Subject: Waterproof steering servo, standard size

Hello,

We make parts for 1/10 and 1/8 radio-control cars, and our customers drive through rain, mud and puddles. We need a waterproof standard-size servo for steering or throttle, packed with two horns and their screw. We plan 50,000 a year. It is a mid-priced product: cost counts, but not at the expense of water getting in.

At 6 V it must give 9 kg-cm (0.88 N m) at stall, turn 60 degrees in 0.19 s unloaded, and hold 1.6 kg at 18 mm from the shaft for as long as asked. Pulses of 1 to 2 ms at 50 Hz command 150 degrees. The receiver supplies 4.8 to 6 V, and we can spare 9 W at stall. A steering jammed for a minute must not burn it out. With the motor held, the horn should have less than 1.5 degrees of play. It must survive a short dunking.

It drops into a 41 x 20.5 mm opening in chassis plates of 1.5 to 3 mm, with the lead already fitted, and is held by 3 mm screws on a 48 x 10 mm pattern. There is 32 mm of room below the ears' seat and 27 mm above it, horn included. Mass with horns: under 75 g.

The shaft must take the usual 25-tooth horns (5.9 mm across, M3 screw). The plug is the three-way type, 2.54 mm pitch, for 0.64 mm square pins. Builders want link holes between 12 and 22 mm from the shaft, for M3 ball studs that cut their own thread, on one side or on both.

We mould plastics, turn small parts and cut gears ourselves. Our finest hob is module 0.3, and assembly is by hand with small bench presses.

Regards,
Purchasing

## Design

**A ratio with almost no choice in it**

The opening decides the case: 40.2 x 20 mm leaves 0.4 mm at each end and 0.25 mm at each side. The case has to tilt to get its lead through, and at 40.4 mm long it would need 41.1 mm in 3 mm plate, 0.1 more than there is. A 9 W limit at 6 V means 1.5 A at stall. A brushed motor of 17 x 18 mm with that current gives 5.2 mN m at stall and 15,000 rpm.

I allow 60 percent efficiency for the gears. The torque then needs at least 0.88 / (0.0052 x 0.6) = 282 to 1. The speed is 60 / 0.19 = 316 degrees/s, or 52.6 rpm, which allows at most 15,000 / 52.6 = 285 to 1. So the train must land between the two.

Three stages would need about 6.6 to 1 each. With a 9-tooth pinion that is a 59-tooth wheel, 0.4 x 61 = 24.4 mm across at module 0.4, wider than the opening. At module 0.3 it is 18.3 mm, still too wide for the 17.6 mm between two 1.2 mm walls. Four stages fit: 9:51, 10:50, 10:35 and 14:40 make 283 to 1. The first two are module 0.3, the finest hob there is, and the last two are 0.4.

**Four meshes over a standing motor**

The motor stands shaft up at one end, and the output turns at the other, 20 mm away, with the feedback potentiometer below it. A middle pin stands 9 mm from the motor axis and 11 mm from the output. The first three meshes all have 9.0 mm centres, so gears 1 and 3 share the middle pin and gear 2 turns directly above the motor. Its wheel is a hat that spins over a hood on the moulded deck. The first wheel reaches the motor pinion through a window in that hood.

At stall the output teeth carry 0.88 / 0.0075 = 117 N, taken at their base radius of 7.5 mm. I estimate 270 MPa at their roots, and 90 at the lasting load. That rules out acetal, so the output gear and the second and third wheels are brass C360. The three pinions on the pins, whose teeth meet more often than those of the wheels they drive, are 42CrMo4, nickel plated. The motor pinion is lightly loaded and stays brass. The first wheel is lightly loaded too, so aluminium 7075 is strong enough. All are turned and hobbed.

The same 117 N bends the 1.47 mm middle pin. On a 9.2 mm span it makes 117 x 4.95 x 4.25 / 9.2 = 268 N mm, or about 860 MPa, and 950 with the neighbouring mesh. The pins are therefore hardened 420 stainless, which yields near 1,350, ground, each pressed into a brass bush in the deck and sliding in one in the cover.

The output runs in two 6 x 10 x 2.5 mm ball bearings. Putting the lower one under the gear would add 2.5 mm of height and use nearly all the room above the plate. I sink it into the gear's underside, on a hollow post of the deck, which leaves 7.9 mm between the bearings' middles. A link on top of the horn's pad pulls 14.65 mm above the upper one. With the stall force of 49 N at the 18 mm hole, either bearing sees up to about 175 N. At the 13 mm hole the force is 68 N, and they see 210 N below and 226 N above. The static rating is 218 N, so that hole is over at a full stall. A ball above the pad adds 6 to 9 N per millimetre. The output gear turns only 0.15 mm clear of the cover's screw bosses, so the mould has to hold their place to the bearing seat.

A 2 mm steel pin in the output gear meets lugs in the cover 90 degrees either side of neutral. It sweeps the side away from the other gears. The stop force is 0.88 / 0.0061 = 144 N, or 32 MPa on the lug. The controller stays 15 degrees short of each stop, which leaves the 150 degrees asked for.

**A metal middle between two mouldings**

A plastic middle case would be cheaper, but the motor must lose its heat through it. I use a 6063 extrusion with a curved pocket of 17.2 mm for the can, filled with heat-sink paste. A casting would need draft: 1 degree over 22 mm is 0.4 mm a side, where the wall beside the motor is only 1.4. The extrusion is sawn to 22 mm, relieved at one end and notched for the lead. Its height is simply the 18 mm motor, 2.2 mm of squeezed foam, the 0.8 mm board and 1 mm below that.

Cover, deck and base have bosses, ribs, seats and hooks that would cost far too much to mill 50,000 times a year. They are moulded in PA6-GF30, as are the horns. The cover also carries the ears, so most of the load from the link reaches the chassis without crossing a sealed case joint.

**Eight ways in for water**

There are two case joints, four screws, the shaft and the lead. Each case joint has a 0.6 mm nitrile cord in a groove 0.43 mm deep. The ring is stretched 3.5 percent, onto the groove's inner wall in the base and round the four screw bosses in the cover, so it stays put while someone closes the case by hand. I take soft 50 Shore rubber, because the screws are 35.2 mm apart and a stiff cord would bow the base between them. Two rails along the base also resist that. Each screw head has its own O-ring.

The shaft ring runs greased on the 5.99 mm journal in an 8 mm gland, squeezed 16 percent, and the upper bearing closes the gland. A nitrile grommet grips the three-wire lead. It sits in a notch right above the base, so that the case can be tilted into the chassis lead first.

**Angle and current**

The potentiometer clips under the deck. An acetal key in the output gear springs onto its flats, so the feedback has no free play. The board carries a 5 V regulator, a controller and a four-MOSFET bridge. A 2.5 A slow fuse sits where the red wire arrives, because a short on a wet board could otherwise overheat the lead and start a fire. Loaded to the usual 75 percent, less a fifth that I allow for a hot case, it bears 2.5 x 0.75 x 0.8 = 1.5 A, the stall current with nothing over. The 2.9 A of a sudden reversal is over too soon to open a slow fuse. After 3 s of stall the controller cuts the drive to a third: 0.5 A in 4 ohms, 1 W. Over the case's sides, 27 cm², at 10 W/m²K, that is about 38 K above the air. Two wires run to the motor and three to the potentiometer, with enough slack for the board to come out. No wire crosses a moving joint.

**Putting it together**

The wheels are pressed onto their pinions first. Gear 1 slides under the hood from the side, and the middle pin is pressed through it. Motor and potentiometer join the deck, which goes into the case. Gear 2, the output and gear 3 follow from above, then the cover with its bearing and seals. Pad, grommet and soldered board go in from below, then the base and four 2 x 32 mm screws. Removing those four opens it again.

**Against the brief**

- Stall torque: not shown. 0.88 N m at the assumed efficiency has no margin; to be measured, and a shortfall needs a stronger motor and more than 9 W.
- Speed: open. 0.19 s for 60 degrees by calculation, if the motor keeps its 15,000 rpm with the gears on and loses no time in starting; to be measured, and a faster motor chosen if it lags, which at the same torque needs more than 9 W.
- Lasting hold: 1.6 kg at 18 mm is 0.28 N m, against 0.0052 x 283 / 3 = 0.49 without friction, which helps to hold; heat to be tested.
- Travel and pulses: met, 150 degrees.
- Supply: 9 W at stall, if 1.5 A is made the motor's upper limit. A sudden reversal draws 2.9 A, or 17 W, for an instant; I must ask whether your receiver bears that, or the controller must ramp it. Running at 4.8 V is to be tested.
- One-minute jam: to be tested.
- Play: about 0.7 degrees from the teeth and an estimated 1.2 with the pins; to be tested.
- Dunking: to be tested; I claim no rating.
- Opening: unproven in 3 mm plate. The tilted case needs 40.65 mm in 1.5 mm plate and 40.9 in 3 mm plate, which leaves 0.1 to spare; an extrusion varies by more, so its length must be held under 40.3 mm and the longest cases must be tried in 3 mm plate.
- Screw pattern, spline, M3 thread and plug: met, with 48 x 10 mm, 25 teeth on 5.9 mm, and 2.54 mm pitch for 0.64 mm pins.
- Height: met, 28.9 mm below the ears' seat with screw heads, 24.4 above with the horn's pad.
- Mass: met by estimate, 64 g with horns and screw.
- Link holes: met, at 13 and 18 mm on three arms, and at 15.5 and 20.5 on the single horn.
- Hob and hand assembly: met; no hobbed gear is finer than module 0.3, the spline is broached, and the mechanical joints are presses, snaps and screws.
- Volume: the processes suit 50,000 a year. Cost: not costed.

The weak spots stay open. The brass teeth bear an occasional stall, 270 MPa against about 310 at yield in half-hard bar, but no hard knock, so the linkage needs a servo saver; you have yet to confirm one, and without it the output gear must be steel, and the third wheel, middle pin and bearings stronger too. A full stall on the 13 mm hole takes the upper bearing about 4 percent over its static rating, so the T horn must get the single horn's reach and hole distances, which make it 195 N and allow a ball up to 3 mm above the pad. The stops have no buffer, and the blow at full speed must be worked out before release. The fuse is chosen by calculation only, and because of the fire risk its trial holds up the release: it must bear stall after stall in a hot case, and boards must be shorted, wet ones too, to show that it opens before the lead or the board overheats.

design.py (build123d, millimetres) builds the pieces and their assembly, and ends with product, the parts list, where each made piece names the folder of its shop programs. Its other words: bodies: what moves as one, the first standing still; joins: how the copies of a body hold; joints: a tree, each at 0 in the pose drawn; stops: copies that meet at the end of a range; couples: gears, screws, belts and cables; cables: drawn only; order: each copy with the way it comes from, and how far; show: about six seconds of the product at work; beside: lies by the product; yearly: how many are made in a year; spec: the ratings, loads, sizes and flows of such a product; drives: what moves each axis; tools: tool points with their payload. Part 1 of 2:

FILE: design.py
"""Waterproof standard servo, 9 kg-cm at 6 V, with its two horns and horn screw."""
import math

from build123d import *


# ---- Case. Heights named H_ count up from the seam between middle case and gear cover.
CASE_L, CASE_W, CASE_H = 40.2, 20, 22
CASE_BEVEL = 0.5
CASE_WALL, RIM_WALL = 1.3, 1.2  # as extruded, and where it is milled for the base
DRAFT, LEAN = 0.6, 0.11  # degrees, and what that makes over the cover's height
ROOT_R = 0.25  # at the roots of the tabs; the same inside the base
SCREW_X, SCREW_Y = 17.6, 7.5
SCREW_D, SCREW_L, HEAD_D, HEAD_H = 2, 32, 3.8, 1.7
SCREW_CLEAR, SCREW_PILOT, H_PILOT = 2.2, 1.7, 10.5
CHANNEL_R = CASE_W / 2 - CASE_WALL - SCREW_Y
RIB_T, CLAW_R, CHANNEL_GAP, DIE_R = 1.2, 2.8, 1.6, 0.4
BOARD_ROOM, MOTOR_ROOM, MOTOR_ROOM_X = 1.9, 4, -2  # the claws and the motor ribs stop short of the base by these
NOTCH_W, NOTCH_H = 6, 2.3  # low, so that the case tilts lead first into a chassis opening of 41 x 20.5
SEAL_BORE, SEAL_CORD, SEAL_LAND, SEAL_W, SEAL_DEPTH = 33.4, 0.6, 0.4, 0.8, 0.43  # stretched 3.5 % into its groove
NEST = SEAL_LAND + SEAL_W  # from the case's faces to the groove's inner wall and the cover's inside

# ---- Base
BASE_H, COLLAR_D, COLLAR_H = 2.4, 4.2, 0.2
BASE_FLOOR, LIP_T, LIP_H, LIP_PLAY = 1.2, 0.9, 1, 0.1
RAIL_L, RAIL_T, RAIL_H = 28.8, 1, 3.7  # keep the long sides flat on the seal
LEDGE_X, LEDGE_L, LEDGE_W = 12, 2, 0.6
RING_CORD, RING_SEAT_D, RING_SEAT_H = 0.5, 3.3, 0.4
PEGS, PEG_D, POST_D = [(-14.6, -4.1), (17, 0)], 1.5, 2.4
Z_CASE = HEAD_H + COLLAR_H + BASE_H
Z_SEAM = Z_CASE + CASE_H

# ---- Gear train, greased, as (module, teeth, profile shift, thinning for backlash): 283 to 1
MOTOR_PINION, WHEEL_1 = (0.3, 9, 0.4, 0.01), (0.3, 51, -0.4, 0.07)
PINION_1, WHEEL_2 = (0.3, 10, 0.4, 0.02), (0.3, 50, -0.4, 0.05)
PINION_2, WHEEL_3 = (0.4, 10, 0.4, 0.02), (0.4, 35, -0.4, 0.04)
PINION_3, WHEEL_4 = (0.4, 14, 0.45, 0.03), (0.4, 40, 0, 0.01)
LAST_CENTRES = 11  # 10.8, opened by the pinion's shift
PRESSURE_ANGLE = 20
X_OUT = -10.2
X_MID = X_OUT + LAST_CENTRES
X_MOTOR = X_MID + WHEEL_1[0] * (WHEEL_1[1] + MOTOR_PINION[1]) / 2
BORE_D, PIN_D, END_PLAY, LEAD_IN, BORE_LEAD = 1.5, 1.47, 0.1, 0.15, 0.1
BORE_1, BORE_2 = 1.52, 1.51  # reamed over in the two thin spigots, which close to 1.5 when they are pressed into their wheels
PRESS, KNURL_GRIP = 0.02, 0.04  # interference of a plain pin in a reamed hole, and of a knurled spigot or bush; knurls are drawn plain
SLIP, CRUSH = 0.01, 0.04  # play of a sliding seat; how far a moulded rib or seat is drawn into what it grips
MID_PIN_L, SHORT_PIN_L = 13, 7.6
BUSH_D, BUSH_L, FLANGE_D, FLANGE_T = 3.5, 1.4, 4.4, 0.3
WHEEL_1_T, WHEEL_2_T, WHEEL_3_T, WHEEL_4_T = 1, 1.2, 2, 3.8
MOTOR_PINION_T, PINION_1_T, PINION_2_T, PINION_3_T = 1.8, 2, 2.6, 3.9
SPIGOT_1, SPIGOT_2, SPIGOT_3 = 2.4, 3.2, 4.6
HAT_D, HAT_BORE, HAT_H, HAT_TOP = 8.8, 7, 5.1, 1.6
DECK_T = BUSH_L
H_MOTOR_PINION, TOOTH_LEAD = 1.4, 0.3
H_GEAR_1 = DECK_T + FLANGE_T + END_PLAY
H_GEAR_2 = H_GEAR_1 + WHEEL_1_T + 0.45
H_PINION_2 = H_GEAR_2 + HAT_H - HAT_TOP
H_PINION_3 = H_GEAR_1 + WHEEL_1_T + PINION_1_T + END_PLAY
H_WHEEL_3 = H_PINION_3 + PINION_3_T
H_BUSH = H_WHEEL_3 + WHEEL_3_T + END_PLAY + FLANGE_T
H_SHORT_BUSH = H_PINION_2 + HAT_TOP + PINION_2_T + END_PLAY + FLANGE_T  # higher than its neighbour: the third wheel's teeth pass under its flange
H_HOOD = H_PINION_2 - END_PLAY - FLANGE_T
H_SHORT_PIN = H_HOOD - BUSH_L - END_PLAY

# ---- Output gear; its own heights count from the underside of its hub
SPLINE_TEETH, SPLINE_D, SPLINE_ROOT, SPLINE_LAND = 25, 5.9, 5.3, 2.4  # standard 25-tooth servo spline; land in degrees
H_SPLINE, H_SHAFT_END = 15.5, 20.1
H_OUTPUT, HUB_D, HUB_H = 3.2, 12, 1.4
BEARING_BORE, BEARING_D, BEARING_W = 6, 10, 2.5  # MR106, 218 N static, above and below
BEARING_GRIP = 0.012  # N7 in the gear; the outer rings are pressed into gear and cover, the inner rings slide onto post and journal
H_UPPER_BEARING, SHOULDER_D, RELIEF_D, RELIEF_H = 11.1, 6.6, 8.8, 0.3
NECK_D, NECK_W = 5.2, 0.6  # run-out of the spline
SHAFT_RING, GLAND_D = (6, 1.2), 8  # runs greased on the journal, squeezed 16 %
KEY_L, KEY_W, KEY_T, KEY_R, KEY_WAIST, KEY_SLOT_L = 5, 3.4, 2.3, 0.8, 0.1, 3.2  # drives the potentiometer
H_KEY = H_OUTPUT + BEARING_W + RELIEF_H
THREAD_D, THREAD_DEPTH, TAP_DRILL, DRILL_DEPTH = 3, 5.5, 2.5, 6.7  # M3 for the horn screw, depths
STOP_R, STOP_D, STOP_L, STOP_SUNK = 6.1, 2, 5, 2.4
TRAVEL, STOP_MARGIN, POSE = 90, 15, -32

# ---- Gear cover
H_TAB, TAB_T, TAB_W, TAB_SPAN, TAB_R = 2.6, 2.5, 18.6, 53.4, 1.4
MOUNT_X, MOUNT_Y, MOUNT_D, MOUNT_SLOT = 24, 5, 4.5, 2.7  # standard servo mounting, 48 x 10
GUSSET_W, GUSSET_H, GUSSET_END = 1.4, 1.7, 26
H_SHOULDER, H_RAISED, H_ARC, H_LABEL, H_BOSS = 12.5, 14.5, 14.4, 14.9, 15.5
COVER_BEVEL, RAISED_W, RAISED_END, RAISED_CORNER, ROUND_R = 0.8, 17.4, 13.8, 1.3, 9.5
ARC_X, ARC_R, STEP_X, BUMP_R = 10.4, 6, 1.4, 2.6
WAIST_R, EDGE_R, BLEND_R = 2, 0.15, 0.1
BOSS_D, CROWN_D, CROWN_H, SHAFT_HOLE = 13, 10.8, 0.1, 6.2
DIMPLE_AT, DIMPLE_D, DIMPLE_DEPTH = (-2.1, -5), 2.5, 0.4
WALL, H_GLAND, CORNER_BOSS_R, PIN_BOSS_R = 1.2, 14.95, 1.9, BUSH_D / 2 + 1.1
CLAMP_X, CLAMP_Y = 14.4, 7.7  # inner corner of the ribs that hold the deck down
LUG_X, LUG_T, LUG_Y, H_LUG = X_OUT + STOP_D / 2 + 0.02, 4.2, 5.1, 8.6
LUG_CORE_D, LUG_CORE_X, LUG_CORE_Y = 1.4, 2.6, 7.2  # set back from the face that the pin meets
LABEL_X, LABEL_L, LABEL_W, LABEL_T, LABEL_SAG = 2.4, 10.5, 16, 0.1, 0.5

# ---- Gear deck, motor, potentiometer, board
DECK_PLAY = 0.1  # along the walls; the four corner notches are tight on the cover's bosses
DECK_LIP_X, DECK_LIP_L, DECK_LIP_T, DECK_LIP_H = -7.5, 13, 1, 2.5
BRIDGE_X, BRIDGE_L, BRIDGE_W, BRIDGE_T = -0.6, 7, 15, 0.8  # thickens the deck under the bearing post
HOOD_R, HOOD_BORE, H_WINDOW, WINDOW_X = 3.2, 4.22, 3.4, 0.95  # the bore is the motor's pilot
POST_BORE, POST_SHOULDER, SHOULDER_GAP = 3.2, 6.8, 3.6  # the shoulder is left off where gear 1 passes
MOTOR_D, MOTOR_L, MOTOR_BOSS, MOTOR_SHAFT, MOTOR_POCKET = 17, 18, 4.2, 1.5, 17.2  # the can lies in heat-sink paste
MOTOR_SCREW_Y, MOTOR_SCREW_D, MOTOR_SCREW_L, TERMINAL_Y, TERMINAL_L = 5.5, 1.6, 3, 6.5, 1.4
POT_W, POT_H, POT_SHAFT, POT_PLAY, POT_PIN_X, POT_PIN_PITCH, POT_PIN_L = 11, 6, 3, 0.05, -4.3, 2.5, 2.5
POT_FLATS, POT_GRIP = 1.5, 0.04  # the key's slot is narrower than the flats by the grip
POT_WALL_X, POT_WALL_L, POT_RIB_Y, POT_RIB_R = 5.65, 9, 3.5, 0.4
HOOK_W, HOOK_T, HOOK_BARB, HOOK_NOSE, HOOK_WINDOW = 3.5, 0.8, 0.4, 1.4, 1.1
HOOK_L = POT_H + END_PLAY
BOARD_T, BOARD_X0, BOARD_X1, BOARD_W, BOARD_NOTCH, PEG_HOLE = 0.8, -17.6, 18.6, 15, 1.4, 1.6
LEAD_GAP_X, LEAD_GAP_W = -14.4, 4.6  # the lead rises through this gap in the board's end
Z_BOARD = Z_CASE + LIP_H
Z_PADS = Z_BOARD + BOARD_T
LEAD_PADS = [(-11.5, 2.3), (-11.5, 0), (-11.5, -2.3)]  # signal, plus, ground
MOTOR_PADS = [(-2.2, 5.9), (-2.2, -5.9)]
POT_PADS = [(-14, 6), (-12, 6), (-10, 6)]  # 5 V, wiper, ground
FUSE_AT, FUSE_L, FUSE_W, FUSE_H = (-7.5, 0), 3.2, 1.6, 1  # next to the plus pad
PAD_D, PAD_HOLE, PAD_T = 11.2, 5, 3
GROMMET_SQUEEZE, GROMMET_RIM, GROMMET_FLANGE, GROMMET_NOSE, WIRE_H = 0.3, 0.8, 0.9, 3.5, 1.3

# ---- Horns; their own heights count from the arm's face on the hub side
ARM_W, ARM_T, HORN_HOLE, HORN_EDGE = 12, 3, 2.5, 0.2
HORN_HUB_D, HORN_HUB_H, SOCKET_DEPTH, HORN_GRIP = 10, 5, 4.1, 0.04
SOCKET_MOUTH, SOCKET_LEAD = 6.3, 0.6
SEAT_D, SEAT_DEPTH, SEAT_HOLE = 6, 2.2, 3.2
T_REACH, T_HOLES, T_ARMS = 21.2, (13, 18), (0, 180, 270)
SINGLE_W, SINGLE_REACH, SINGLE_HOLES = 11.4, 24.2, (15.5, 20.5)
HORN_PAD_W, HORN_PAD_H = 5.9, 3
EJECTOR_X, EJECTOR_Y, EJECTOR_D, EJECTOR_DEPTH = (6.5, 18), 3.4, 2.6, 0.1
HORN_SCREW_L, HORN_SCREW_HEAD = 6, (5.1, 2)
Z_HORN = Z_SEAM + H_SHAFT_END - SOCKET_DEPTH + HORN_HUB_H

# ---- Lead and socket
WIRE_D, PITCH = 1.3, 2.54
WIRE_SQUEEZE, WIRE_WEB = 0.2, 0.5  # the grommet seals the lead and takes its pull
PLUG_L, PLUG_W, PLUG_T, PLUG_WINDOW = 14, 7.9, 2.6, (3.8, 8.2)  # standard three-way servo socket for 0.64 square pins

CORNERS = [(sx * SCREW_X, sy * SCREW_Y) for sx in (-1, 1) for sy in (-1, 1)]
UP = (Align.CENTER, Align.CENTER, Align.MIN)
DOWN = (Align.CENTER, Align.CENTER, Align.MAX)


def level(z):
    return Plane.XY.offset(z)


def polar(r, degrees):
    return r * math.cos(math.radians(degrees)), r * math.sin(math.radians(degrees))


def circles(builder, d):
    """Round edges of one diameter, from the lowest up."""
    return builder.edges().filter_by(GeomType.CIRCLE).filter_by(lambda e: abs(2 * e.radius - d) < 0.01).sort_by(Axis.Z)


def tip_d(gear):
    module, teeth, shift, _ = gear
    return module * (teeth + 2 + 2 * shift)


def gear_outline(gear, z=0):
    """Involute spur teeth, the first on +X."""
    module, teeth, shift, thinning = gear
    alpha = math.radians(PRESSURE_ANGLE)
    pitch, tip = module * teeth / 2, tip_d(gear) / 2
    base, root = pitch * math.cos(alpha), tip - 2.25 * module
    thickness = module * (math.pi / 2 + 2 * shift * math.tan(alpha)) - thinning

    def flank(r, at, side):
        roll = math.acos(min(1, base / r))
        return polar(r, at + side * math.degrees(thickness / pitch / 2 + math.tan(alpha) - alpha - math.tan(roll) + roll))

    start, step = max(base, root), 360 / teeth
    with BuildSketch() as outline:
        with BuildLine(mode=Mode.PRIVATE) as tooth:
            for side in (-1, 1):
                ThreePointArc(*(flank(r, 0, side) for r in (start, (start + tip) / 2, tip)))
                if start > root:
                    Line(flank(root, 0, side), flank(start, 0, side))
            ThreePointArc(flank(tip, 0, -1), (tip, 0), flank(tip, 0, 1))
            ThreePointArc(flank(root, 0, 1), polar(root, step / 2), flank(root, step, -1))
        make_face([edge.rotate(Axis.Z, k * step) for k in range(teeth) for edge in tooth.edges()])
    return level(z) * outline.sketch


def spline_points(less=0, first=0):
    """Corners of the 25 vee teeth, four a tooth."""
    step, tip, root = 360 / SPLINE_TEETH, (SPLINE_D - less) / 2, (SPLINE_ROOT - less) / 2
    half, foot = SPLINE_LAND / 2, (step - SPLINE_LAND) / 2
    return [polar(r, first + k * step + a) for k in range(SPLINE_TEETH) for r, a in ((root, -foot), (tip, -half), (tip, half), (root, foot))]


def case_outline(z, bevel=CASE_BEVEL):
    with BuildSketch() as outline:
        Rectangle(CASE_L, CASE_W)
        chamfer(outline.vertices(), bevel)
    return level(z) * outline.sketch


def inset_outline(z, inset):
    """The case's plan set in from its faces, with corners round about the screws."""
    with BuildSketch() as outline:
        RectangleRounded(CASE_L - 2 * inset, CASE_W - 2 * inset, CASE_W / 2 - SCREW_Y - inset)
    return level(z) * outline.sketch


def room_outline(z, inset, boss_r):
    """The same, less a boss round each screw."""
    with BuildSketch() as outline:
        Rectangle(CASE_L - 2 * inset, CASE_W - 2 * inset)
        with GridLocations(2 * (SCREW_X + boss_r), 2 * (SCREW_Y + boss_r), 2, 2):
            RectangleRounded(4 * boss_r, 4 * boss_r, boss_r, mode=Mode.SUBTRACT)
    return level(z) * outline.sketch


def raised_outline(z, inset=0, arc=False):
    """The raised deck of the cover: a round over the output gear and a strip over the others."""
    with BuildSketch() as outline:
        with Locations((X_OUT, 0)):
            Rectangle(RAISED_END - inset - X_OUT, RAISED_W - 2 * inset, align=(Align.MIN, Align.CENTER))
        fillet(outline.vertices().group_by(Axis.X)[-1], max(RAISED_CORNER - inset, 0.4))
        with Locations((X_OUT, 0)):
            Circle(ROUND_R - inset)
        if not inset:
            fillet(sharp_corners(outline), WAIST_R)
        if arc:
            with Locations((ARC_X, 0)):
                Circle(ARC_R - inset)
    return level(z) * outline.sketch


def window_outline(z, length=3 * HOOD_R):
    """The side of the deck's hood that is open to gear 1."""
    with BuildSketch() as outline:
        with Locations((X_MOTOR - WINDOW_X, 0)):
            Rectangle(HOOD_R + 0.1 - WINDOW_X, length, align=(Align.MAX, Align.CENTER))
    return level(z) * outline.sketch


def seal_groove():
    with BuildSketch() as outline:
        add(inset_outline(0, SEAL_LAND))
        add(inset_outline(0, NEST), mode=Mode.SUBTRACT)
    return outline.sketch


def case_section():
    """The extruded section: a motor pocket between curved ribs, and an open screw channel in each corner."""
    with BuildSketch() as board_room:
        add(inset_outline(0, CASE_WALL))
        with Locations((X_MOTOR, 0)):
            Circle(MOTOR_POCKET / 2 + RIB_T, mode=Mode.SUBTRACT)
            Rectangle(CASE_L, CASE_W, align=(Align.MIN, Align.CENTER), mode=Mode.SUBTRACT)
        with Locations(*CORNERS[:2]):
            Circle(CLAW_R, mode=Mode.SUBTRACT)
        for side in (-1, 1):
            with Locations(Location((-SCREW_X, side * SCREW_Y), -side * 45)):
                Circle(CHANNEL_R)
                Rectangle(CHANNEL_R + CLAW_R, CHANNEL_GAP, align=(Align.MIN, Align.CENTER))
        fillet(sharp_corners(board_room), DIE_R)
    with BuildSketch() as motor_room:
        with Locations((X_MOTOR, 0)):
            Circle(MOTOR_POCKET / 2)
        with Locations((SCREW_X, 0)):
            SlotCenterToCenter(2 * SCREW_Y, 2 * CHANNEL_R, rotation=90)
        fillet(sharp_corners(motor_room), DIE_R)
    with BuildSketch() as section:
        add(case_outline(0))
        add([board_room.sketch, motor_room.sketch], mode=Mode.SUBTRACT)
    return section.sketch


def sharp_corners(builder):
    def ways(vertex):
        point = Vector(vertex)
        return [edge % end for edge in builder.edges() for end in (0, 1) if (edge @ end - point).length < 1e-4]

    return [v for v in builder.vertices() if len(ways(v)) == 2 and abs(ways(v)[0].dot(ways(v)[1])) < 0.99]


def make_middle_case():
    with BuildPart() as case:
        extrude(case_section(), CASE_H, dir=(0, 0, 1))
        extrude(inset_outline(0, RIM_WALL), BOARD_ROOM, mode=Mode.SUBTRACT)
        with BuildSketch():
            add(inset_outline(0, RIM_WALL))
            with Locations((MOTOR_ROOM_X, 0)):
                Rectangle(CASE_L, CASE_W, align=(Align.MAX, Align.CENTER), mode=Mode.SUBTRACT)
        extrude(amount=MOTOR_ROOM, mode=Mode.SUBTRACT)
        with Locations((-CASE_L / 2, 0)):
            Box(4 * CASE_WALL, NOTCH_W, NOTCH_H, align=UP, mode=Mode.SUBTRACT)
    return case.part


def make_base():
    """Origin on the face that meets the middle case."""
    lip_in, rail_y = RIM_WALL + LIP_PLAY, CASE_W / 2 - CASE_WALL - LIP_PLAY - RAIL_T / 2
    with BuildPart() as base:
        extrude(case_outline(0), BASE_H, dir=(0, 0, -1), taper=1)
        chamfer(base.faces().sort_by(Axis.Z)[0].edges(), 0.2)
        with Locations(level(-BASE_H)), Locations(*CORNERS):
            Cylinder(COLLAR_D / 2, COLLAR_H, align=DOWN)
        extrude(room_outline(0, lip_in + LIP_T, COLLAR_D / 2), BASE_H - BASE_FLOOR, dir=(0, 0, -1), mode=Mode.SUBTRACT)
        fillet(base.edges().filter_by_position(Axis.Z, BASE_FLOOR - BASE_H - 0.01, BASE_FLOOR - BASE_H + 0.01), ROOT_R)
        extrude(seal_groove(), SEAL_DEPTH, dir=(0, 0, -1), mode=Mode.SUBTRACT)
        with BuildSketch():  # end lips that enter the middle case
            with Locations((CASE_L / 2 - lip_in - LIP_T / 2, 0)):
                Rectangle(LIP_T, 2 * SCREW_Y - COLLAR_D - 1)
            with Locations(*[(-CASE_L / 2 + lip_in + LIP_T / 2, side * 5.2) for side in (-1, 1)]):
                Rectangle(LIP_T, 1.6)
        extrude(amount=LIP_H)
        chamfer(base.edges().group_by(Axis.Z)[-1], 0.2)
        with Locations(level(BASE_FLOOR - BASE_H)), Locations(*PEGS):
            Cylinder(POST_D / 2, BASE_H - BASE_FLOOR + LIP_H, align=UP)
            Cylinder(PEG_D / 2, BASE_H - BASE_FLOOR + LIP_H + BOARD_T, align=UP)
        chamfer(base.edges().group_by(Axis.Z)[-1], 0.3)
        with BuildSketch(level(BASE_FLOOR - BASE_H)):  # rails that rise beside the board
            with GridLocations(0, 2 * rail_y, 1, 2):
                Rectangle(RAIL_L, RAIL_T)
        extrude(amount=BASE_H - BASE_FLOOR + RAIL_H, taper=DRAFT)
        chamfer(base.edges().group_by(Axis.Z)[-1], 0.3)
        with Locations(level(BASE_FLOOR - BASE_H)), GridLocations(2 * LEDGE_X, 2 * rail_y - RAIL_T / 2 - LEDGE_W, 2, 2):  # ledges under the board
            Box(LEDGE_L, LEDGE_W + RAIL_T / 2, BASE_H - BASE_FLOOR + LIP_H, align=UP)
        with Locations(level(-BASE_H - COLLAR_H)), Locations(*CORNERS):
            Cylinder(SCREW_CLEAR / 2, BASE_H + COLLAR_H, align=UP, mode=Mode.SUBTRACT)
            Cylinder(RING_SEAT_D / 2, RING_SEAT_H, align=UP, mode=Mode.SUBTRACT)
    return base.part


def make_gear_cover():
    """Origin in the middle of the seam."""
    seat, bearing_top = (BEARING_D - CRUSH) / 2, H_UPPER_BEARING + BEARING_W
    ceiling, pins = H_RAISED - WALL, [(X_MID, 0), (X_MOTOR, 0)]
    with BuildPart() as cover:
        extrude(case_outline(H_TAB), H_TAB, dir=(0, 0, -1), taper=DRAFT)
        extrude(case_outline(H_TAB, COVER_BEVEL), H_SHOULDER - H_TAB, dir=(0, 0, 1), taper=DRAFT)
        fillet(cover.faces().sort_by(Axis.Z)[-1].edges(), EDGE_R)
        with BuildSketch(level(H_TAB)):  # mounting tabs
            RectangleRounded(TAB_SPAN, TAB_W, TAB_R)
            with GridLocations(2 * MOUNT_X, 2 * MOUNT_Y, 2, 2):
                Circle(MOUNT_D / 2, mode=Mode.SUBTRACT)
            with GridLocations(TAB_SPAN, 2 * MOUNT_Y, 2, 2):
                Rectangle(TAB_SPAN - 2 * MOUNT_X, MOUNT_SLOT, mode=Mode.SUBTRACT)
            Rectangle(CASE_L - WALL, CASE_W, mode=Mode.SUBTRACT)
        extrude(amount=TAB_T)
        top, root = H_TAB + TAB_T, CASE_L / 2 - LEAN
        with BuildSketch(Plane.XZ):  # a blend along each tab's root
            with Locations((root, top)):
                Rectangle(LEAN + ROOT_R, ROOT_R, align=(Align.MIN, Align.MIN))
            with Locations((CASE_L / 2 + ROOT_R, top + ROOT_R)):
                Circle(ROOT_R + 0.05, mode=Mode.SUBTRACT)
            mirror(about=Plane.YZ)
        extrude(amount=CASE_W / 2 - COVER_BEVEL - LEAN, both=True)
        with BuildSketch(Plane.XZ):  # a gusset on each tab
            Polygon((root, top), (GUSSET_END, top), (root, top + GUSSET_H), align=None)
            mirror(about=Plane.YZ)
        extrude(amount=GUSSET_W / 2, both=True)
        extrude(raised_outline(H_SHOULDER), H_RAISED - H_SHOULDER, dir=(0, 0, 1))
        with Locations((ARC_X, 0, H_SHOULDER)):
            Cylinder(ARC_R, H_ARC - H_SHOULDER, align=UP)
        fillet(cover.faces().filter_by_position(Axis.Z, H_SHOULDER - 0.01, H_SHOULDER + 0.01).sort_by(SortBy.AREA)[-1].inner_wires()[0].edges(), BLEND_R)
        with BuildSketch(level(H_RAISED)):  # label deck, with a bump over the middle pin
            add(raised_outline(0))
            with Locations((STEP_X, 0)):
                Rectangle(CASE_L, CASE_L, align=(Align.MIN, Align.CENTER), mode=Mode.INTERSECT)
                Circle(BUMP_R)
        extrude(amount=H_LABEL - H_RAISED)
        fillet(cover.faces().sort_by(Axis.Z)[-1].edges().filter_by(lambda e: e.center().X > STEP_X + 1), EDGE_R)
        with Locations((X_OUT, 0, H_RAISED)):
            Cylinder(BOSS_D / 2, H_BOSS - H_RAISED, align=UP)
            Cylinder(CROWN_D / 2, H_BOSS + CROWN_H - H_RAISED, align=UP)
        fillet(circles(cover, BOSS_D), EDGE_R)
        dish = (DIMPLE_D ** 2 / 4 + DIMPLE_DEPTH ** 2) / (2 * DIMPLE_DEPTH)
        with Locations((*DIMPLE_AT, H_RAISED - DIMPLE_DEPTH)):
            Sphere(dish, arc_size2=-30, align=UP, mode=Mode.SUBTRACT)

        # Inside: gear room, and the groove in which the seal is stretched round the four screw bosses
        loft([room_outline(0, NEST - 0.03, CORNER_BOSS_R), room_outline(H_SHOULDER - WALL, NEST + LEAN, CORNER_BOSS_R + LEAN)], ruled=True, mode=Mode.SUBTRACT)
        extrude(seal_groove(), SEAL_DEPTH, dir=(0, 0, 1), mode=Mode.SUBTRACT)
        with BuildSketch(level(DECK_T - CRUSH)):  # ribs that clamp the deck onto the middle case
            with Locations((CLAMP_X, CLAMP_Y)):
                Rectangle(SCREW_X - CORNER_BOSS_R + 0.2 - CLAMP_X, CASE_W / 2 - NEST + 0.2 - CLAMP_Y, align=(Align.MIN, Align.MIN))
            mirror(about=Plane.XZ)
            mirror(about=Plane.YZ)
        extrude(amount=H_SHOULDER - WALL - DECK_T + 0.2, taper=-DRAFT)
        loft([raised_outline(H_SHOULDER - WALL, WALL, arc=True), raised_outline(ceiling, WALL + LEAN, arc=True)], ruled=True, mode=Mode.SUBTRACT)
        with Locations((X_OUT, 0, H_BUSH)):
            Cone(seat + WALL, seat + WALL + LEAN, ceiling - H_BUSH, align=UP)
        with BuildSketch(level(H_BUSH)):  # pin bosses, tied to the bearing boss
            with Locations(*pins):
                Circle(PIN_BOSS_R)
            with Locations((X_OUT, 0)):
                Rectangle(X_MOTOR - X_OUT, 0.9, align=(Align.MIN, Align.CENTER))
        extrude(amount=ceiling - H_BUSH)
        for wall_y, wall_top in ((CASE_W / 2 - NEST + 0.2, H_SHOULDER - WALL / 2), (RAISED_W / 2 - 0.2, ceiling)):
            with BuildSketch(level(H_LUG)):  # cored lugs for the stop pin, which end inside the side wall and the raised deck's wall
                with Locations((LUG_X, LUG_Y)):
                    Rectangle(LUG_T, wall_y - LUG_Y, align=(Align.MIN, Align.MIN))
                mirror(about=Plane.XZ)
            extrude(amount=wall_top - H_LUG, taper=-DRAFT)
        with Locations((LUG_X + LUG_CORE_X, 0, H_LUG)), GridLocations(0, 2 * LUG_CORE_Y, 1, 2):
            Cone(LUG_CORE_D / 2, LUG_CORE_D / 2 - 0.05, ceiling - H_LUG, align=UP, mode=Mode.SUBTRACT)
        with BuildSketch(Plane.XZ.shift_origin((X_OUT, 0, 0))):  # bearing seat, ring gland and shaft hole
            Polygon((0, H_LUG), (seat + 0.25, H_LUG), (seat + 0.2, H_BUSH), (seat, H_BUSH + 0.3), (seat, bearing_top), (GLAND_D / 2 + 0.2, bearing_top),
                    (GLAND_D / 2, bearing_top + 0.2), (GLAND_D / 2, H_GLAND), (SHAFT_HOLE / 2, H_GLAND), (SHAFT_HOLE / 2, H_BOSS + 1), (0, H_BOSS + 1), align=None)
        revolve(axis=Axis((X_OUT, 0, 0), (0, 0, 1)), mode=Mode.SUBTRACT)
        with Locations((X_MOTOR, 0, H_BUSH)):
            Cylinder(PIN_BOSS_R, H_SHORT_BUSH - H_BUSH, align=UP, mode=Mode.SUBTRACT)
        with Locations((X_MID, 0, H_BUSH), (X_MOTOR, 0, H_SHORT_BUSH)):
            Cylinder(BUSH_D / 2, BUSH_L + END_PLAY, align=UP, mode=Mode.SUBTRACT)
            Cone(BUSH_D / 2 + 0.2, BUSH_D / 2, 0.2, align=UP, mode=Mode.SUBTRACT)
        with Locations((X_MID, 0, H_BUSH)):
            Cylinder(BORE_D / 2 + 0.05, MID_PIN_L + 2 * END_PLAY - H_BUSH, align=UP, mode=Mode.SUBTRACT)
        with Locations(*CORNERS):
            Cone(SCREW_PILOT / 2 + 0.01, SCREW_PILOT / 2 - 0.08, H_PILOT, align=UP, mode=Mode.SUBTRACT)
            Cone(SCREW_CLEAR / 2 - 0.02, SCREW_PILOT / 2 - 0.02, DECK_T + 0.5, align=UP, mode=Mode.SUBTRACT)
    return cover.part


def make_gear_deck():
    """Origin in the middle of its underside, which lies on the middle case"""
    pot, post_top = POT_W / 2 + POT_PLAY, H_OUTPUT + BEARING_W - 0.2
    with BuildPart() as deck:
        extrude(room_outline(0, NEST + DECK_PLAY, CORNER_BOSS_R - CRUSH + SLIP), DECK_T, dir=(0, 0, 1))
        chamfer(deck.faces().sort_by(Axis.Z)[-1].edges(), 0.3)
        with Locations((DECK_LIP_X, 0, 0)), GridLocations(0, CASE_W - 2 * (CASE_WALL + LIP_PLAY) - DECK_LIP_T, 1, 2):  # with the motor's can, these lips pilot it in the case
            Box(DECK_LIP_L, DECK_LIP_T, DECK_LIP_H, align=DOWN)
        with Locations((X_OUT, 0, 0)), GridLocations(2 * POT_WALL_X + DECK_LIP_T, 0, 2, 1):  # walls beside the potentiometer
            Box(DECK_LIP_T, POT_WALL_L, DECK_LIP_H, align=DOWN)
        chamfer(deck.edges().group_by(Axis.Z)[0], 0.3)
        with Locations((X_OUT, 0, 0)), GridLocations(POT_W + 2 * (POT_RIB_R - CRUSH), 2 * POT_RIB_Y, 2, 2):  # crush ribs that keep it from turning
            Cylinder(POT_RIB_R, DECK_LIP_H - 0.8, align=DOWN)
            with Locations((0, 0, 0.8 - DECK_LIP_H)):
                Cone(0.15, POT_RIB_R, 0.5, align=DOWN)
        with BuildSketch(Plane.XY.shift_origin((X_OUT, 0, 0))):  # hollow post for the lower bearing
            Circle(POST_SHOULDER / 2)
            Rectangle(POST_SHOULDER, SHOULDER_GAP, align=(Align.MIN, Align.CENTER), mode=Mode.SUBTRACT)
        extrude(amount=H_OUTPUT)
        with Locations((X_OUT, 0, 0)):
            Cylinder((BEARING_BORE - SLIP) / 2, post_top, align=UP)
        chamfer(deck.edges().group_by(Axis.Z)[-1], 0.3)
        with BuildSketch(level(DECK_T)):
            with Locations((X_OUT + BRIDGE_X, 0)):
                RectangleRounded(BRIDGE_L, BRIDGE_W, 1)
        extrude(amount=BRIDGE_T, taper=5)
        with Locations((X_OUT, 0, 0)):
            Cone(POST_BORE / 2 + 0.1, POST_BORE / 2, post_top, align=UP, mode=Mode.SUBTRACT)
        with Locations((X_MOTOR, 0, DECK_T)):  # hood over the motor pinion, which carries the short pin's bush
            Cone(HOOD_R, HOOD_R - 0.1, H_HOOD - DECK_T, align=UP)
        with Locations((X_MOTOR, 0, 0)):
            Cylinder(HOOD_BORE / 2, H_WINDOW, align=UP, mode=Mode.SUBTRACT)
            Cone(HOOD_BORE / 2 + LEAD_IN, HOOD_BORE / 2, LEAD_IN, align=UP, mode=Mode.SUBTRACT)
        extrude(window_outline(DECK_T), H_WINDOW - DECK_T, dir=(0, 0, 1), mode=Mode.SUBTRACT)
        with Locations((X_MOTOR, 0, H_SHORT_PIN)):
            Cylinder(BUSH_D / 2, H_HOOD - H_SHORT_PIN, align=UP, mode=Mode.SUBTRACT)
        with Locations((X_MID, 0, 0)):
            Cylinder(BUSH_D / 2, DECK_T, align=UP, mode=Mode.SUBTRACT)
        with Locations((X_MID, 0, DECK_T), (X_MOTOR, 0, H_HOOD)):
            Cone(BUSH_D / 2, BUSH_D / 2 + 0.2, 0.2, align=DOWN, mode=Mode.SUBTRACT)
        with Locations((X_MOTOR, 0, 0)), GridLocations(0, 2 * MOTOR_SCREW_Y, 1, 2):
            Cylinder(MOTOR_SCREW_D / 2 + 0.1, DECK_T, align=UP, mode=Mode.SUBTRACT)
        with Locations((X_OUT, 0, 0)), GridLocations(0, 2 * pot - HOOK_WINDOW, 1, 2):  # two hooks hold the potentiometer up
            Box(HOOK_W, HOOK_WINDOW, DECK_T + BRIDGE_T, align=UP, mode=Mode.SUBTRACT)
        with BuildSketch(Plane.YZ.offset(X_OUT)):
            Polygon((pot, 0), (pot, -HOOK_L), (pot - HOOK_BARB, -HOOK_L), (pot - HOOK_BARB, -HOOK_L - 0.4), (pot + 0.1, -HOOK_L - HOOK_NOSE),
                    (pot + HOOK_T - 0.1, -HOOK_L - HOOK_NOSE), (pot + HOOK_T + 0.1, 0), align=None)
            mirror(about=Plane.YZ)
        extrude(amount=HOOK_W / 2, both=True)
    return deck.part


def output_profile():
    """Radius and height of the output gear's outside, from the hub up."""
    neck, end = H_SPLINE - NECK_W - H_OUTPUT, H_SHAFT_END - H_OUTPUT
    seat, face, journal = H_UPPER_BEARING - END_PLAY - H_OUTPUT, HUB_H + WHEEL_4_T, (BEARING_BORE - SLIP) / 2
    return [(HUB_D / 2 - 0.2, 0), (HUB_D / 2, 0.2), (HUB_D / 2, HUB_H), (tip_d(WHEEL_4) / 2, HUB_H), (tip_d(WHEEL_4) / 2, face), (SHOULDER_D / 2, face), (SHOULDER_D / 2, seat),
            (journal, seat), (journal, neck - 0.2), (journal - 0.2, neck), (NECK_D / 2, neck), (NECK_D / 2, H_SPLINE - H_OUTPUT), (SPLINE_D / 2, H_SPLINE - H_OUTPUT),
            (SPLINE_D / 2, end - 0.4), (SPLINE_D / 2 - 0.4, end)]


def pocket_profile():
    """Radius and height of the lower bearing's pocket, from its mouth in."""
    bore, depth = (BEARING_D - BEARING_GRIP) / 2, BEARING_W
    return [(bore + 0.3, 0), (bore, 0.3), (bore, depth), (RELIEF_D / 2, depth), (RELIEF_D / 2, depth + RELIEF_H)]


def make_output_gear():
    """At neutral the stop pin points to -X, away from the other gears."""
    end, pocket, face = H_SHAFT_END - H_OUTPUT, BEARING_W, HUB_H + WHEEL_4_T
    with BuildPart() as gear:
        with BuildSketch(Plane.XZ):
            point = end - DRILL_DEPTH - 0.3 * TAP_DRILL
            Polygon((0, pocket + RELIEF_H), *pocket_profile()[::-1], *output_profile(), (THREAD_D / 2 + LEAD_IN, end), (THREAD_D / 2, end - LEAD_IN),
                    (THREAD_D / 2, end - THREAD_DEPTH), (TAP_DRILL / 2, end - THREAD_DEPTH), (TAP_DRILL / 2, end - DRILL_DEPTH), (0, point), align=None)
        revolve(axis=Axis.Z)
        with BuildSketch(level(HUB_H)):
            Circle(tip_d(WHEEL_4))
            add(gear_outline(WHEEL_4), mode=Mode.SUBTRACT)
        extrude(amount=WHEEL_4_T, mode=Mode.SUBTRACT)
        with BuildSketch(level(H_SPLINE - H_OUTPUT)):
            Circle(SPLINE_D)
            Polygon(*spline_points(), align=None, mode=Mode.SUBTRACT)
        extrude(amount=H_SHAFT_END - H_SPLINE, mode=Mode.SUBTRACT)
        with BuildSketch(level(pocket + RELIEF_H)):  # pocket for the drive key
            RectangleRounded(KEY_L, KEY_W, KEY_R)
        extrude(amount=KEY_T, mode=Mode.SUBTRACT)
        with Locations((-STOP_R, 0, face)):
            Cylinder((STOP_D - PRESS) / 2, STOP_SUNK, align=DOWN, mode=Mode.SUBTRACT)
            with Locations((0, 0, -STOP_SUNK)):
                Cone(0, (STOP_D - 0.1) / 2, 0.3 * (STOP_D - 0.1), align=DOWN, mode=Mode.SUBTRACT)
    return gear.part


def make_drive_key():
    """Its ends are tight in the output gear; its waisted sides spring onto the potentiometer's flats"""
    with BuildPart() as key:
        with BuildSketch():
            RectangleRounded(KEY_L + CRUSH, KEY_W + CRUSH, KEY_R + CRUSH / 2)
        extrude(amount=KEY_T)
        chamfer(key.edges().group_by(Axis.Z)[-1], 0.3)
        with BuildSketch():
            with GridLocations(0, KEY_W, 1, 2):
                Rectangle(POT_SHAFT, 2 * KEY_WAIST)
            Rectangle(KEY_SLOT_L, POT_FLATS - POT_GRIP)
        extrude(amount=KEY_T, mode=Mode.SUBTRACT)
        chamfer(key.faces().sort_by(Axis.Z)[0].inner_wires()[0].edges(), 0.2)
    return key.part


def wheel(gear, width, bore, tooth_lead=0):
    """Its bore has the lead-in on top, and its teeth have theirs below."""
    tip = tip_d(gear) / 2
    with BuildPart() as part:
        extrude(gear_outline(gear), width, dir=(0, 0, 1))
        if tooth_lead:
            Cone(tip - tooth_lead, tip - tooth_lead + width, width, align=UP, mode=Mode.INTERSECT)
        with Locations((0, 0, width)):
            CounterSinkHole(bore / 2, bore / 2 + LEAD_IN, counter_sink_angle=90)
    return part.part


def pinion(gear, width, spigot_d, spigot_l, bore):
    """A pinion on a knurled spigot that is pressed into its wheel; origin at the spigot's end."""
    with BuildPart() as part:
        Cylinder((spigot_d + KNURL_GRIP) / 2, spigot_l, align=UP)
        chamfer(part.edges().sort_by(Axis.Z)[0], LEAD_IN)
        extrude(gear_outline(gear, spigot_l), width, dir=(0, 0, 1))
        Cylinder(bore / 2, spigot_l + width, align=UP, mode=Mode.SUBTRACT)
        chamfer(circles(part, bore), BORE_LEAD)
    return part.part


def make_motor_pinion():
    return wheel(MOTOR_PINION, MOTOR_PINION_T, MOTOR_SHAFT - PRESS, TOOTH_LEAD)


def make_wheel_1():
    return wheel(WHEEL_1, WHEEL_1_T, SPIGOT_1)


def make_wheel_2():
    """Hat-shaped, to turn over the deck's hood."""
    with BuildPart() as part:
        extrude(gear_outline(WHEEL_2), WHEEL_2_T, dir=(0, 0, 1))
        Cylinder(HAT_D / 2, HAT_H, align=UP)
        Cylinder(HAT_BORE / 2, HAT_H - HAT_TOP, align=UP, mode=Mode.SUBTRACT)
        with Locations((0, 0, HAT_H)):
            CounterSinkHole(SPIGOT_2 / 2, SPIGOT_2 / 2 + LEAD_IN, counter_sink_angle=90)
    return part.part


def make_wheel_3():
    return wheel(WHEEL_3, WHEEL_3_T, SPIGOT_3)


def make_pinion_1():
    return pinion(PINION_1, PINION_1_T, SPIGOT_1, WHEEL_1_T, BORE_1)


def make_pinion_2():
    return pinion(PINION_2, PINION_2_T, SPIGOT_2, HAT_TOP, BORE_2)


def make_pinion_3():
    return pinion(PINION_3, PINION_3_T, SPIGOT_3, WHEEL_3_T, BORE_D)


def flanged_bush(bore):
    """Origin on top of the flange; the knurled body points up."""
    with BuildPart() as bush:
        Cylinder((BUSH_D + KNURL_GRIP) / 2, BUSH_L, align=UP)
        chamfer(bush.edges().sort_by(Axis.Z)[-1], LEAD_IN)
        Cylinder(FLANGE_D / 2, FLANGE_T, align=DOWN)
        with Locations(Plane((0, 0, -FLANGE_T), z_dir=(0, 0, -1))):
            CounterSinkHole(bore / 2, bore / 2 + LEAD_IN, counter_sink_angle=90)
    return bush.part


def make_pin_bush():
    """In the cover; it slides onto its pin."""
    return flanged_bush(PIN_D + SLIP)


def make_deck_bush():
    """Its pin is pressed in."""
    return flanged_bush(PIN_D - PRESS)


def pin(d, length):
    with BuildPart() as part:
        Cylinder(d / 2, length, align=UP)
        chamfer(part.edges().filter_by(GeomType.CIRCLE), LEAD_IN)
    return part.part


def make_middle_pin():
    return pin(PIN_D, MID_PIN_L)


def make_short_pin():
    return pin(PIN_D, SHORT_PIN_L)


def make_stop_pin():
    return pin(STOP_D, STOP_L)


def horn(width, reach, holes, tee):
    """The arm with the pad lies along +X and the hub points down."""
    with BuildPart() as part:
        with BuildSketch():
            end = reach - width / 2
            SlotCenterPoint((0 if tee else end / 2, 0), (end, 0), width)
            if tee:
                Rectangle(width, end, align=(Align.CENTER, Align.MAX))
                with Locations((0, -end)):
                    Circle(width / 2)
        extrude(amount=ARM_T)
        fillet(part.edges().group_by(Axis.Z)[-1], HORN_EDGE)
        chamfer(part.edges().group_by(Axis.Z)[0], HORN_EDGE / 2)
        with BuildSketch(level(ARM_T)):
            with Locations((sum(holes) / 2, 0)):
                SlotCenterToCenter(holes[1] - holes[0], HORN_PAD_W)
        extrude(amount=HORN_PAD_H, taper=1.5)
        fillet(part.edges().group_by(Axis.Z)[-1], HORN_EDGE)
        Cone(HORN_HUB_D / 2 - 0.1, HORN_HUB_D / 2, HORN_HUB_H, align=DOWN)
        fillet(part.edges().group_by(Axis.Z)[0], HORN_EDGE)
        with BuildSketch(level(-HORN_HUB_H)):  # socket for the standard 25-tooth servo spline
            Polygon(*spline_points(HORN_GRIP, 90), align=None)
        extrude(amount=SOCKET_DEPTH, mode=Mode.SUBTRACT)
        with Locations((0, 0, -HORN_HUB_H)):
            Cone(SOCKET_MOUTH / 2, SOCKET_MOUTH / 2 - SOCKET_LEAD, SOCKET_LEAD, align=UP, mode=Mode.SUBTRACT)
        with Locations((0, 0, ARM_T)):
            CounterBoreHole(SEAT_HOLE / 2, SEAT_D / 2, SEAT_DEPTH)
        with Locations(*[polar(r, angle) for r in holes for angle in (T_ARMS if tee else (0,))]):
            Cylinder(HORN_HOLE / 2, 2 * (ARM_T + HORN_PAD_H), mode=Mode.SUBTRACT)
    return part.part


def make_t_horn():
    with BuildPart() as part:
        add(horn(ARM_W, T_REACH, T_HOLES, True))
        with Locations(*[Rotation(0, 0, angle) for angle in T_ARMS]), Locations((sum(T_HOLES) / 2, 0)), GridLocations(0, 2 * EJECTOR_Y, 1, 2):  # ejector marks
            Cylinder(EJECTOR_D / 2, EJECTOR_DEPTH, align=UP, mode=Mode.SUBTRACT)
    return part.part


def make_single_horn():
    with BuildPart() as part:
        add(horn(SINGLE_W, SINGLE_REACH, SINGLE_HOLES, False))
        with Locations(*[(r, 0) for r in SINGLE_HOLES]):
            Cone(HORN_HOLE / 2 + 0.3, HORN_HOLE / 2 - 0.1, 0.4, align=UP, mode=Mode.SUBTRACT)
        with Locations(*[(x, side * EJECTOR_Y) for x in EJECTOR_X for side in (-1, 1)]):  # ejector marks
            Cylinder(EJECTOR_D / 2, EJECTOR_DEPTH, align=UP, mode=Mode.SUBTRACT)
    return part.part


def lead_way(x):
    """The ribbon's own section, a little tight."""
    with BuildSketch() as outline:
        with GridLocations(WIRE_D, 0, 3, 1):
            Circle((WIRE_D - WIRE_SQUEEZE) / 2)
        Rectangle(2 * WIRE_D, WIRE_WEB)
    return Plane.YZ.offset(x) * Location((0, WIRE_H)) * outline.sketch


def make_grommet():
    """Origin on the base, in the case's end face; the lead runs along X"""
    width, height = NOTCH_W + 2 * GROMMET_RIM, NOTCH_H + GROMMET_SQUEEZE
    along = (Align.MIN, Align.CENTER, Align.MIN)
    with BuildPart() as grommet:
        Box(CASE_WALL, NOTCH_W + GROMMET_SQUEEZE, height, align=along)
        with Locations((CASE_WALL, 0, 0)):
            Box(GROMMET_FLANGE, width, NOTCH_H + GROMMET_RIM, align=along)
        with Locations((-GROMMET_FLANGE, 0, 0)):
            Box(GROMMET_FLANGE, width, height, align=along)
        with BuildSketch(Plane.XY):
            Polygon((-GROMMET_FLANGE, -NOTCH_W / 2 - 0.4), (-GROMMET_FLANGE, NOTCH_W / 2 + 0.4), (-GROMMET_NOSE, NOTCH_W / 2), (-GROMMET_NOSE, -NOTCH_W / 2), align=None)
        extrude(amount=height, dir=(0, 0, 1))
        extrude(lead_way(0), GROMMET_NOSE, both=True, mode=Mode.SUBTRACT)
    return grommet.part


def board_outline():
    with BuildSketch() as outline:
        with Locations((BOARD_X0, 0)):
            Rectangle(BOARD_X1 - BOARD_X0, BOARD_W, align=(Align.MIN, Align.CENTER))
        with GridLocations(2 * (SCREW_X + BOARD_NOTCH), 2 * (SCREW_Y + BOARD_NOTCH), 2, 2):
            RectangleRounded(4 * BOARD_NOTCH, 4 * BOARD_NOTCH, BOARD_NOTCH, mode=Mode.SUBTRACT)
        with Locations((LEAD_GAP_X, 0)):
            RectangleRounded(CASE_W, LEAD_GAP_W, 1, align=(Align.MAX, Align.CENTER), mode=Mode.SUBTRACT)
    return outline.sketch


def make_board():
    with BuildPart() as board:
        extrude(board_outline(), BOARD_T, dir=(0, 0, 1))
        with Locations(*PEGS):
            Hole(PEG_HOLE / 2)
    return board.part


def make_motor_pad():
    """Drawn at its free thickness; motor and board squeeze it to 2.2."""
    with BuildPart() as pad:
        Cylinder(PAD_D / 2, PAD_T, align=UP)
        Hole(PAD_HOLE / 2)
    return pad.part


def make_label():
    with BuildPart() as label:
        with BuildSketch():
            with BuildLine():
                Polyline((0, -LABEL_W / 2), (LABEL_L, -LABEL_W / 2), (LABEL_L, LABEL_W / 2), (0, LABEL_W / 2))
                ThreePointArc((0, LABEL_W / 2), (LABEL_SAG, 0), (0, -LABEL_W / 2))
            make_face()
        extrude(amount=LABEL_T)
    return label.part


# ---- Bought parts
def make_motor_can():
    """Origin in the middle of the front face."""
    with BuildPart() as can:
        Cylinder(MOTOR_D / 2, MOTOR_L, align=DOWN)
        fillet(circles(can, MOTOR_D), 0.6)
        Cylinder(MOTOR_BOSS / 2, 1, align=UP)
        chamfer(can.edges().sort_by(Axis.Z)[-1], 0.3)
        with Locations((0, 0, -MOTOR_L)):
            Cylinder(MOTOR_BOSS / 2, 0.8, align=DOWN)
            with GridLocations(0, 2 * TERMINAL_Y, 1, 2):
                Box(0.3, 1.5, TERMINAL_L, align=DOWN)
        with Locations((0, 0, 1)):
            Cylinder(MOTOR_SHAFT / 2 + 0.03, MOTOR_L, align=DOWN, mode=Mode.SUBTRACT)
        with GridLocations(0, 2 * MOTOR_SCREW_Y, 1, 2):
            Cylinder(MOTOR_SCREW_D / 2, 2.5, align=DOWN, mode=Mode.SUBTRACT)
    return can.part


def make_motor_rotor():
    with BuildPart() as rotor:
        with Locations((0, 0, H_MOTOR_PINION + MOTOR_PINION_T)):
            Cylinder(MOTOR_SHAFT / 2, H_MOTOR_PINION + MOTOR_PINION_T + MOTOR_L - 1.05, align=DOWN)
        chamfer(rotor.edges().sort_by(Axis.Z)[-1], 0.15)
    return rotor.part


def make_pot_body():
    with BuildPart() as body:
        Box(POT_W, POT_W, POT_H, align=DOWN)
        chamfer(body.edges().filter_by(Axis.Z), 0.8)
        with Locations((POT_PIN_X, 0, -POT_H)), GridLocations(0, POT_PIN_PITCH, 1, 3):
            Box(0.3, 1, POT_PIN_L, align=DOWN)
        Cylinder(POT_SHAFT / 2 + 0.03, POT_H - 1, align=DOWN, mode=Mode.SUBTRACT)
    return body.part

def make_pot_shaft():
    flats = H_KEY - RELIEF_H
    with BuildPart() as shaft:
        with Locations((0, 0, 1.05 - POT_H)):
            Cylinder(POT_SHAFT / 2, POT_H - 1.05 + flats + KEY_T, align=UP)
        with Locations((0, 0, flats)), GridLocations(0, POT_FLATS + POT_SHAFT, 1, 2):
            Box(POT_SHAFT, POT_SHAFT, KEY_T, align=UP, mode=Mode.SUBTRACT)
        chamfer(shaft.edges().group_by(Axis.Z)[-1].filter_by(GeomType.LINE), 0.3)
    return shaft.part


def ring(bore, outside, seat):
    """A bearing's ring, chamfered where it is seated."""
    with BuildPart() as part:
        Cylinder(outside / 2, BEARING_W, align=UP)
        Hole(bore / 2)
        chamfer(circles(part, seat), LEAD_IN)
    return part.part


def make_upper_bearing_inner():
    return ring(BEARING_BORE, BEARING_BORE + 1, BEARING_BORE)


def make_upper_bearing_outer():
    return ring(BEARING_BORE + 1.05, BEARING_D, BEARING_D)


def make_lower_bearing_inner():
    return make_upper_bearing_inner()


def make_lower_bearing_outer():
    return make_upper_bearing_outer()


def o_ring(bore, cord):
    with BuildPart() as part:
        Torus((bore + cord) / 2, cord / 2)
    return part.part


def make_shaft_ring():
    return o_ring(*SHAFT_RING)


def make_screw_ring():
    return o_ring(SCREW_D, RING_CORD)


def make_case_seal():
    """An O-ring as it lies, stretched onto its groove's inner wall."""
    path = inset_outline(0, NEST - SEAL_CORD / 2 - 0.02).wire()
    with BuildPart() as seal:
        with BuildSketch(Plane(path @ 0, z_dir=path % 0)):
            Circle(SEAL_CORD / 2)
        sweep(path=path)
    return seal.part


def pan_screw(d, length, head_d, head_h, tip_d, tip_l):
    """Cross-recessed pan head above the origin, shank below."""
    with BuildPart() as screw:
        with BuildSketch(Plane.XZ):
            with BuildLine():
                Polyline((0.3 * head_d, head_h), (0, head_h), (0, -length), (tip_d / 2, -length), (d / 2, tip_l - length), (d / 2, 0), (head_d / 2, 0), (head_d / 2, 0.45 * head_h))
                RadiusArc((head_d / 2, 0.45 * head_h), (0.3 * head_d, head_h), -0.28 * head_d)
            make_face()
        revolve(axis=Axis.Z)
        for plane in (Plane.XZ, Plane.YZ):
            with BuildSketch(plane):
                Polygon((-0.29 * head_d, head_h), (-0.1 * head_d, 0.25 * head_h), (0.1 * head_d, 0.25 * head_h), (0.29 * head_d, head_h), align=None)
            extrude(amount=0.07 * head_d, both=True, mode=Mode.SUBTRACT)
    return screw.part


def make_case_screw():
    return pan_screw(SCREW_D, SCREW_L, HEAD_D, HEAD_H, 0.4, 1.6)


def make_motor_screw():
    return pan_screw(MOTOR_SCREW_D, MOTOR_SCREW_L, 3.2, 1.3, 1.2, 0.2)


def make_horn_screw():
    return pan_screw(THREAD_D, HORN_SCREW_L, *HORN_SCREW_HEAD, 2.3, 0.35)


def make_fuse():
    with BuildPart() as fuse:
        Box(FUSE_L, FUSE_W, FUSE_H, align=UP)
    return fuse.part


def make_plug_housing():
    """The mouth is at the origin and faces -X; the windows are on top."""
    along, (start, end) = (Align.MIN, Align.CENTER, Align.CENTER), PLUG_WINDOW
    with BuildPart() as housing:
        Box(PLUG_L, PLUG_W, PLUG_T, align=along)
        chamfer(housing.edges().filter_by(Axis.X).group_by(Axis.Z)[0], 0.4)
        with GridLocations(0, PITCH, 1, 3):
            Box(PLUG_L, 1, 1, align=along, mode=Mode.SUBTRACT)
            with Locations((0.8, 0, 0)):
                Box(PLUG_L, 1.7, 1.7, align=along, mode=Mode.SUBTRACT)
            with Locations((start, 0, PLUG_T / 2)):
                Box(end - start, 1.9, 1, align=along, mode=Mode.SUBTRACT)
            with Locations((start + 2.2, 0, PLUG_T / 2 - 0.25)):  # lance that keeps the contact in
                Box(end - start - 2.2, 1.2, 0.4, align=along)
        chamfer([edge for way in housing.faces().sort_by(Axis.X)[0].inner_wires() for edge in way.edges()], 0.3)  # funnels for the pins
    return housing.part


def make_plug_contact():
    along = (Align.MIN, Align.CENTER, Align.CENTER)
    with BuildPart() as contact:
        with Locations((0.8, 0, 0)):
            Box(PLUG_L - 3, 1.65, 1.65, align=along)
            Box(6, 0.64, 0.64, align=along, mode=Mode.SUBTRACT)
        with Locations((PLUG_WINDOW[0] + 0.3, 0, 0.95)):
            Box(1.85, 1.3, 0.4, align=along)
    return contact.part


# ---- Places
def seam(x, h, turn=0, y=0):
    return Location((x, y, Z_SEAM + h), (0, 0, turn))


def meshed(gear, toward):
    """The turn that puts a tooth gap toward the pinion."""
    return toward + 180 / gear[1]


FLIP = Location((0, 0, 0), (180, 0, 0))
OUTPUT = seam(X_OUT, H_OUTPUT, POSE)
HORN_ANGLE = POSE + 270
PINION_3_TURN = meshed(PINION_3, 180) - POSE * WHEEL_4[1] / PINION_3[1]
PLUG = Plane((-32.3, -27.2, 23.7), x_dir=(-0.2, 0.96, -0.18), z_dir=(-0.5, 0.058, 0.865))
SPARE_TILT = math.degrees(math.atan(HORN_PAD_H / (SINGLE_HOLES[0] - HORN_PAD_W / 2 + SINGLE_W / 2)))
SPARE_HORN = Location((1.2, -29, -0.04), (0, 0, 186)) * Location((0, 0, 0), (0, -SPARE_TILT, 0)) * Location((SINGLE_W / 2, 0, ARM_T)) * FLIP
SPARE_SCREW = Location((12.2, -30.4, 2.51), (0, 0, 12)) * Location((0, 0, 0), (79.5, 0, 0))


def wire(d, finish, points, first, last):
    """A wire through points, which leaves along first and arrives along last."""
    points = [Vector(p) for p in points]
    ways = [Vector(first), *((b - a).normalized() + (c - b).normalized() for a, b, c in zip(points, points[1:], points[2:])), Vector(last)]
    return {"d": d, "finish": finish, "through": [["case", [round(v, 2) for v in p], [round(v, 3) for v in w.normalized()]] for p, w in zip(points, ways)]}


# The lead, wound into its hank: points on the middle wire, each with the side on which the white wire lies.
Z_WIRE = Z_CASE + WIRE_H
WRAP_X, WRAP_Y, WRAP_Z, WRAP_R, WRAP_PITCH = -38.2, 15, 9, 5.8, 4.4
OUT_OF_CASE = [((x, 0, Z_WIRE), (0, 1, 0)) for x in (-17.8, -21, -24)]
LOW_LOOP = [((-29, 1.6, 6.6), (0.4, 0.8, 0.4)), ((-33, 5, 6.6), (0.2, 0.3, 1)), ((-37.5, 6.4, 5), (0, 0, 1)), ((-41.2, 3.4, 4.2), (0.3, 0, 1)),
            ((-39.7, -1.6, 3.8), (0.4, 0.3, 1)), ((-35.4, -4.1, 3.6), (0, 0.4, 1)), ((-31.9, -2, 3.6), (-0.3, 0.2, 1)), ((-33.3, 3, 3.6), (0, 0, 1))]
FAR_LOW_LOOP = [((-38, 10.5, 6), (0.7, 0, 1)), ((-42, 18, 5), (1, 0, 0.4)), ((-43.8, 23.5, 5.8), (1, 0, 0.2)), ((-43, 26.2, 9.6), (1, -0.3, 0)),
                ((-40.5, 24.5, 13.3), (1, 0, -0.3)), ((-38, 19, 13.4), (0.8, 0, -0.6)), ((-35.8, 11.5, 9.5), (1, 0, 0))]
MIDDLE_LOOP = [((-32.4, 3, 10.4), (0.6, 0, 0.8)), ((-30.2, -3.7, 10.8), (0, 0, 1)), ((-30.4, -8.6, 11.1), (-0.2, 0.2, 1)), ((-34, -10.7, 11.3), (0, 0.3, 1)),
               ((-38, -8.8, 11.3), (0.2, 0.2, 1)), ((-39.9, -4.6, 11.1), (0.3, 0, 1)), ((-38.8, 1, 10.4), (0, 0, 1))]
FAR_HIGH_LOOP = [((-39, 10, 8.6), (0.5, 0, 1)), ((-40.5, 19.5, 9.2), (1, 0, 0.5)), ((-41.2, 25.4, 11.2), (1, 0, 0.2)), ((-42.2, 27.8, 14.8), (1, -0.2, 0)),
                 ((-42.8, 24.8, 17.6), (1, 0, -0.3)), ((-42, 19.5, 15.2), (0.8, 0, -0.6))]
HIGH_LOOP = [((-40.6, 11.5, 11.6), (0.3, 0, -1)), ((-40, 5.2, 16.6), (0, -0.5, -1)), ((-41, 0.8, 19.7), (0, 0, -1)), ((-39.4, -3.3, 19.4), (0, 0, -1)),
             ((-35.4, -3, 17.4), (0, -0.3, -1)), ((-34.3, 1.5, 15.4), (0.3, -0.4, -1)), ((-35.6, 7.5, 12.6), (1, 0, -0.4)), ((-35, 13, 12.6), (0.6, 0, 0.8))]
WRAPS = [((WRAP_X + polar(WRAP_R, -45 * k)[0], WRAP_Y - WRAP_PITCH * k / 8, WRAP_Z + polar(WRAP_R, -45 * k)[1]), (0, 1, 0)) for k in range(13)]
TAIL = [((-42, 5, 13.4), (0.3, 0.7, 0.6)), ((-38.6, 0.3, 16.4), (0.8, 0.2, 0.7)), ((-37.4, -5, 19.3), (1, 0.3, 0.6))]
HANK = OUT_OF_CASE + LOW_LOOP + FAR_LOW_LOOP + MIDDLE_LOOP + FAR_HIGH_LOOP + HIGH_LOOP + WRAPS + TAIL


def lead(n, finish):
    """One wire of the ribbon, from its pad to its contact; n is 1 for signal, 0 for plus, -1 for ground."""
    x, y = LEAD_PADS[1 - n]
    middle, points = [Vector(p) for p, _ in HANK], []
    for k, (_, side) in enumerate(HANK):
        way = (middle[min(k + 1, len(middle) - 1)] - middle[max(k - 1, 0)]).normalized()
        points.append(middle[k] + (Vector(side) - way * way.dot(Vector(side))).normalized() * n * WIRE_D)
    contact = [PLUG.from_local_coords((PLUG_L + past, -n * spread, 0)) for past, spread in ((3.5, 2), (0, PITCH), (-3, PITCH))]
    return wire(WIRE_D, finish, [(x, y, Z_PADS), (x - 2.4, (y + n * WIRE_D) / 2, Z_PADS + WIRE_D / 2), *points, *contact], (-1, 0, 0.5), -PLUG.x_dir)
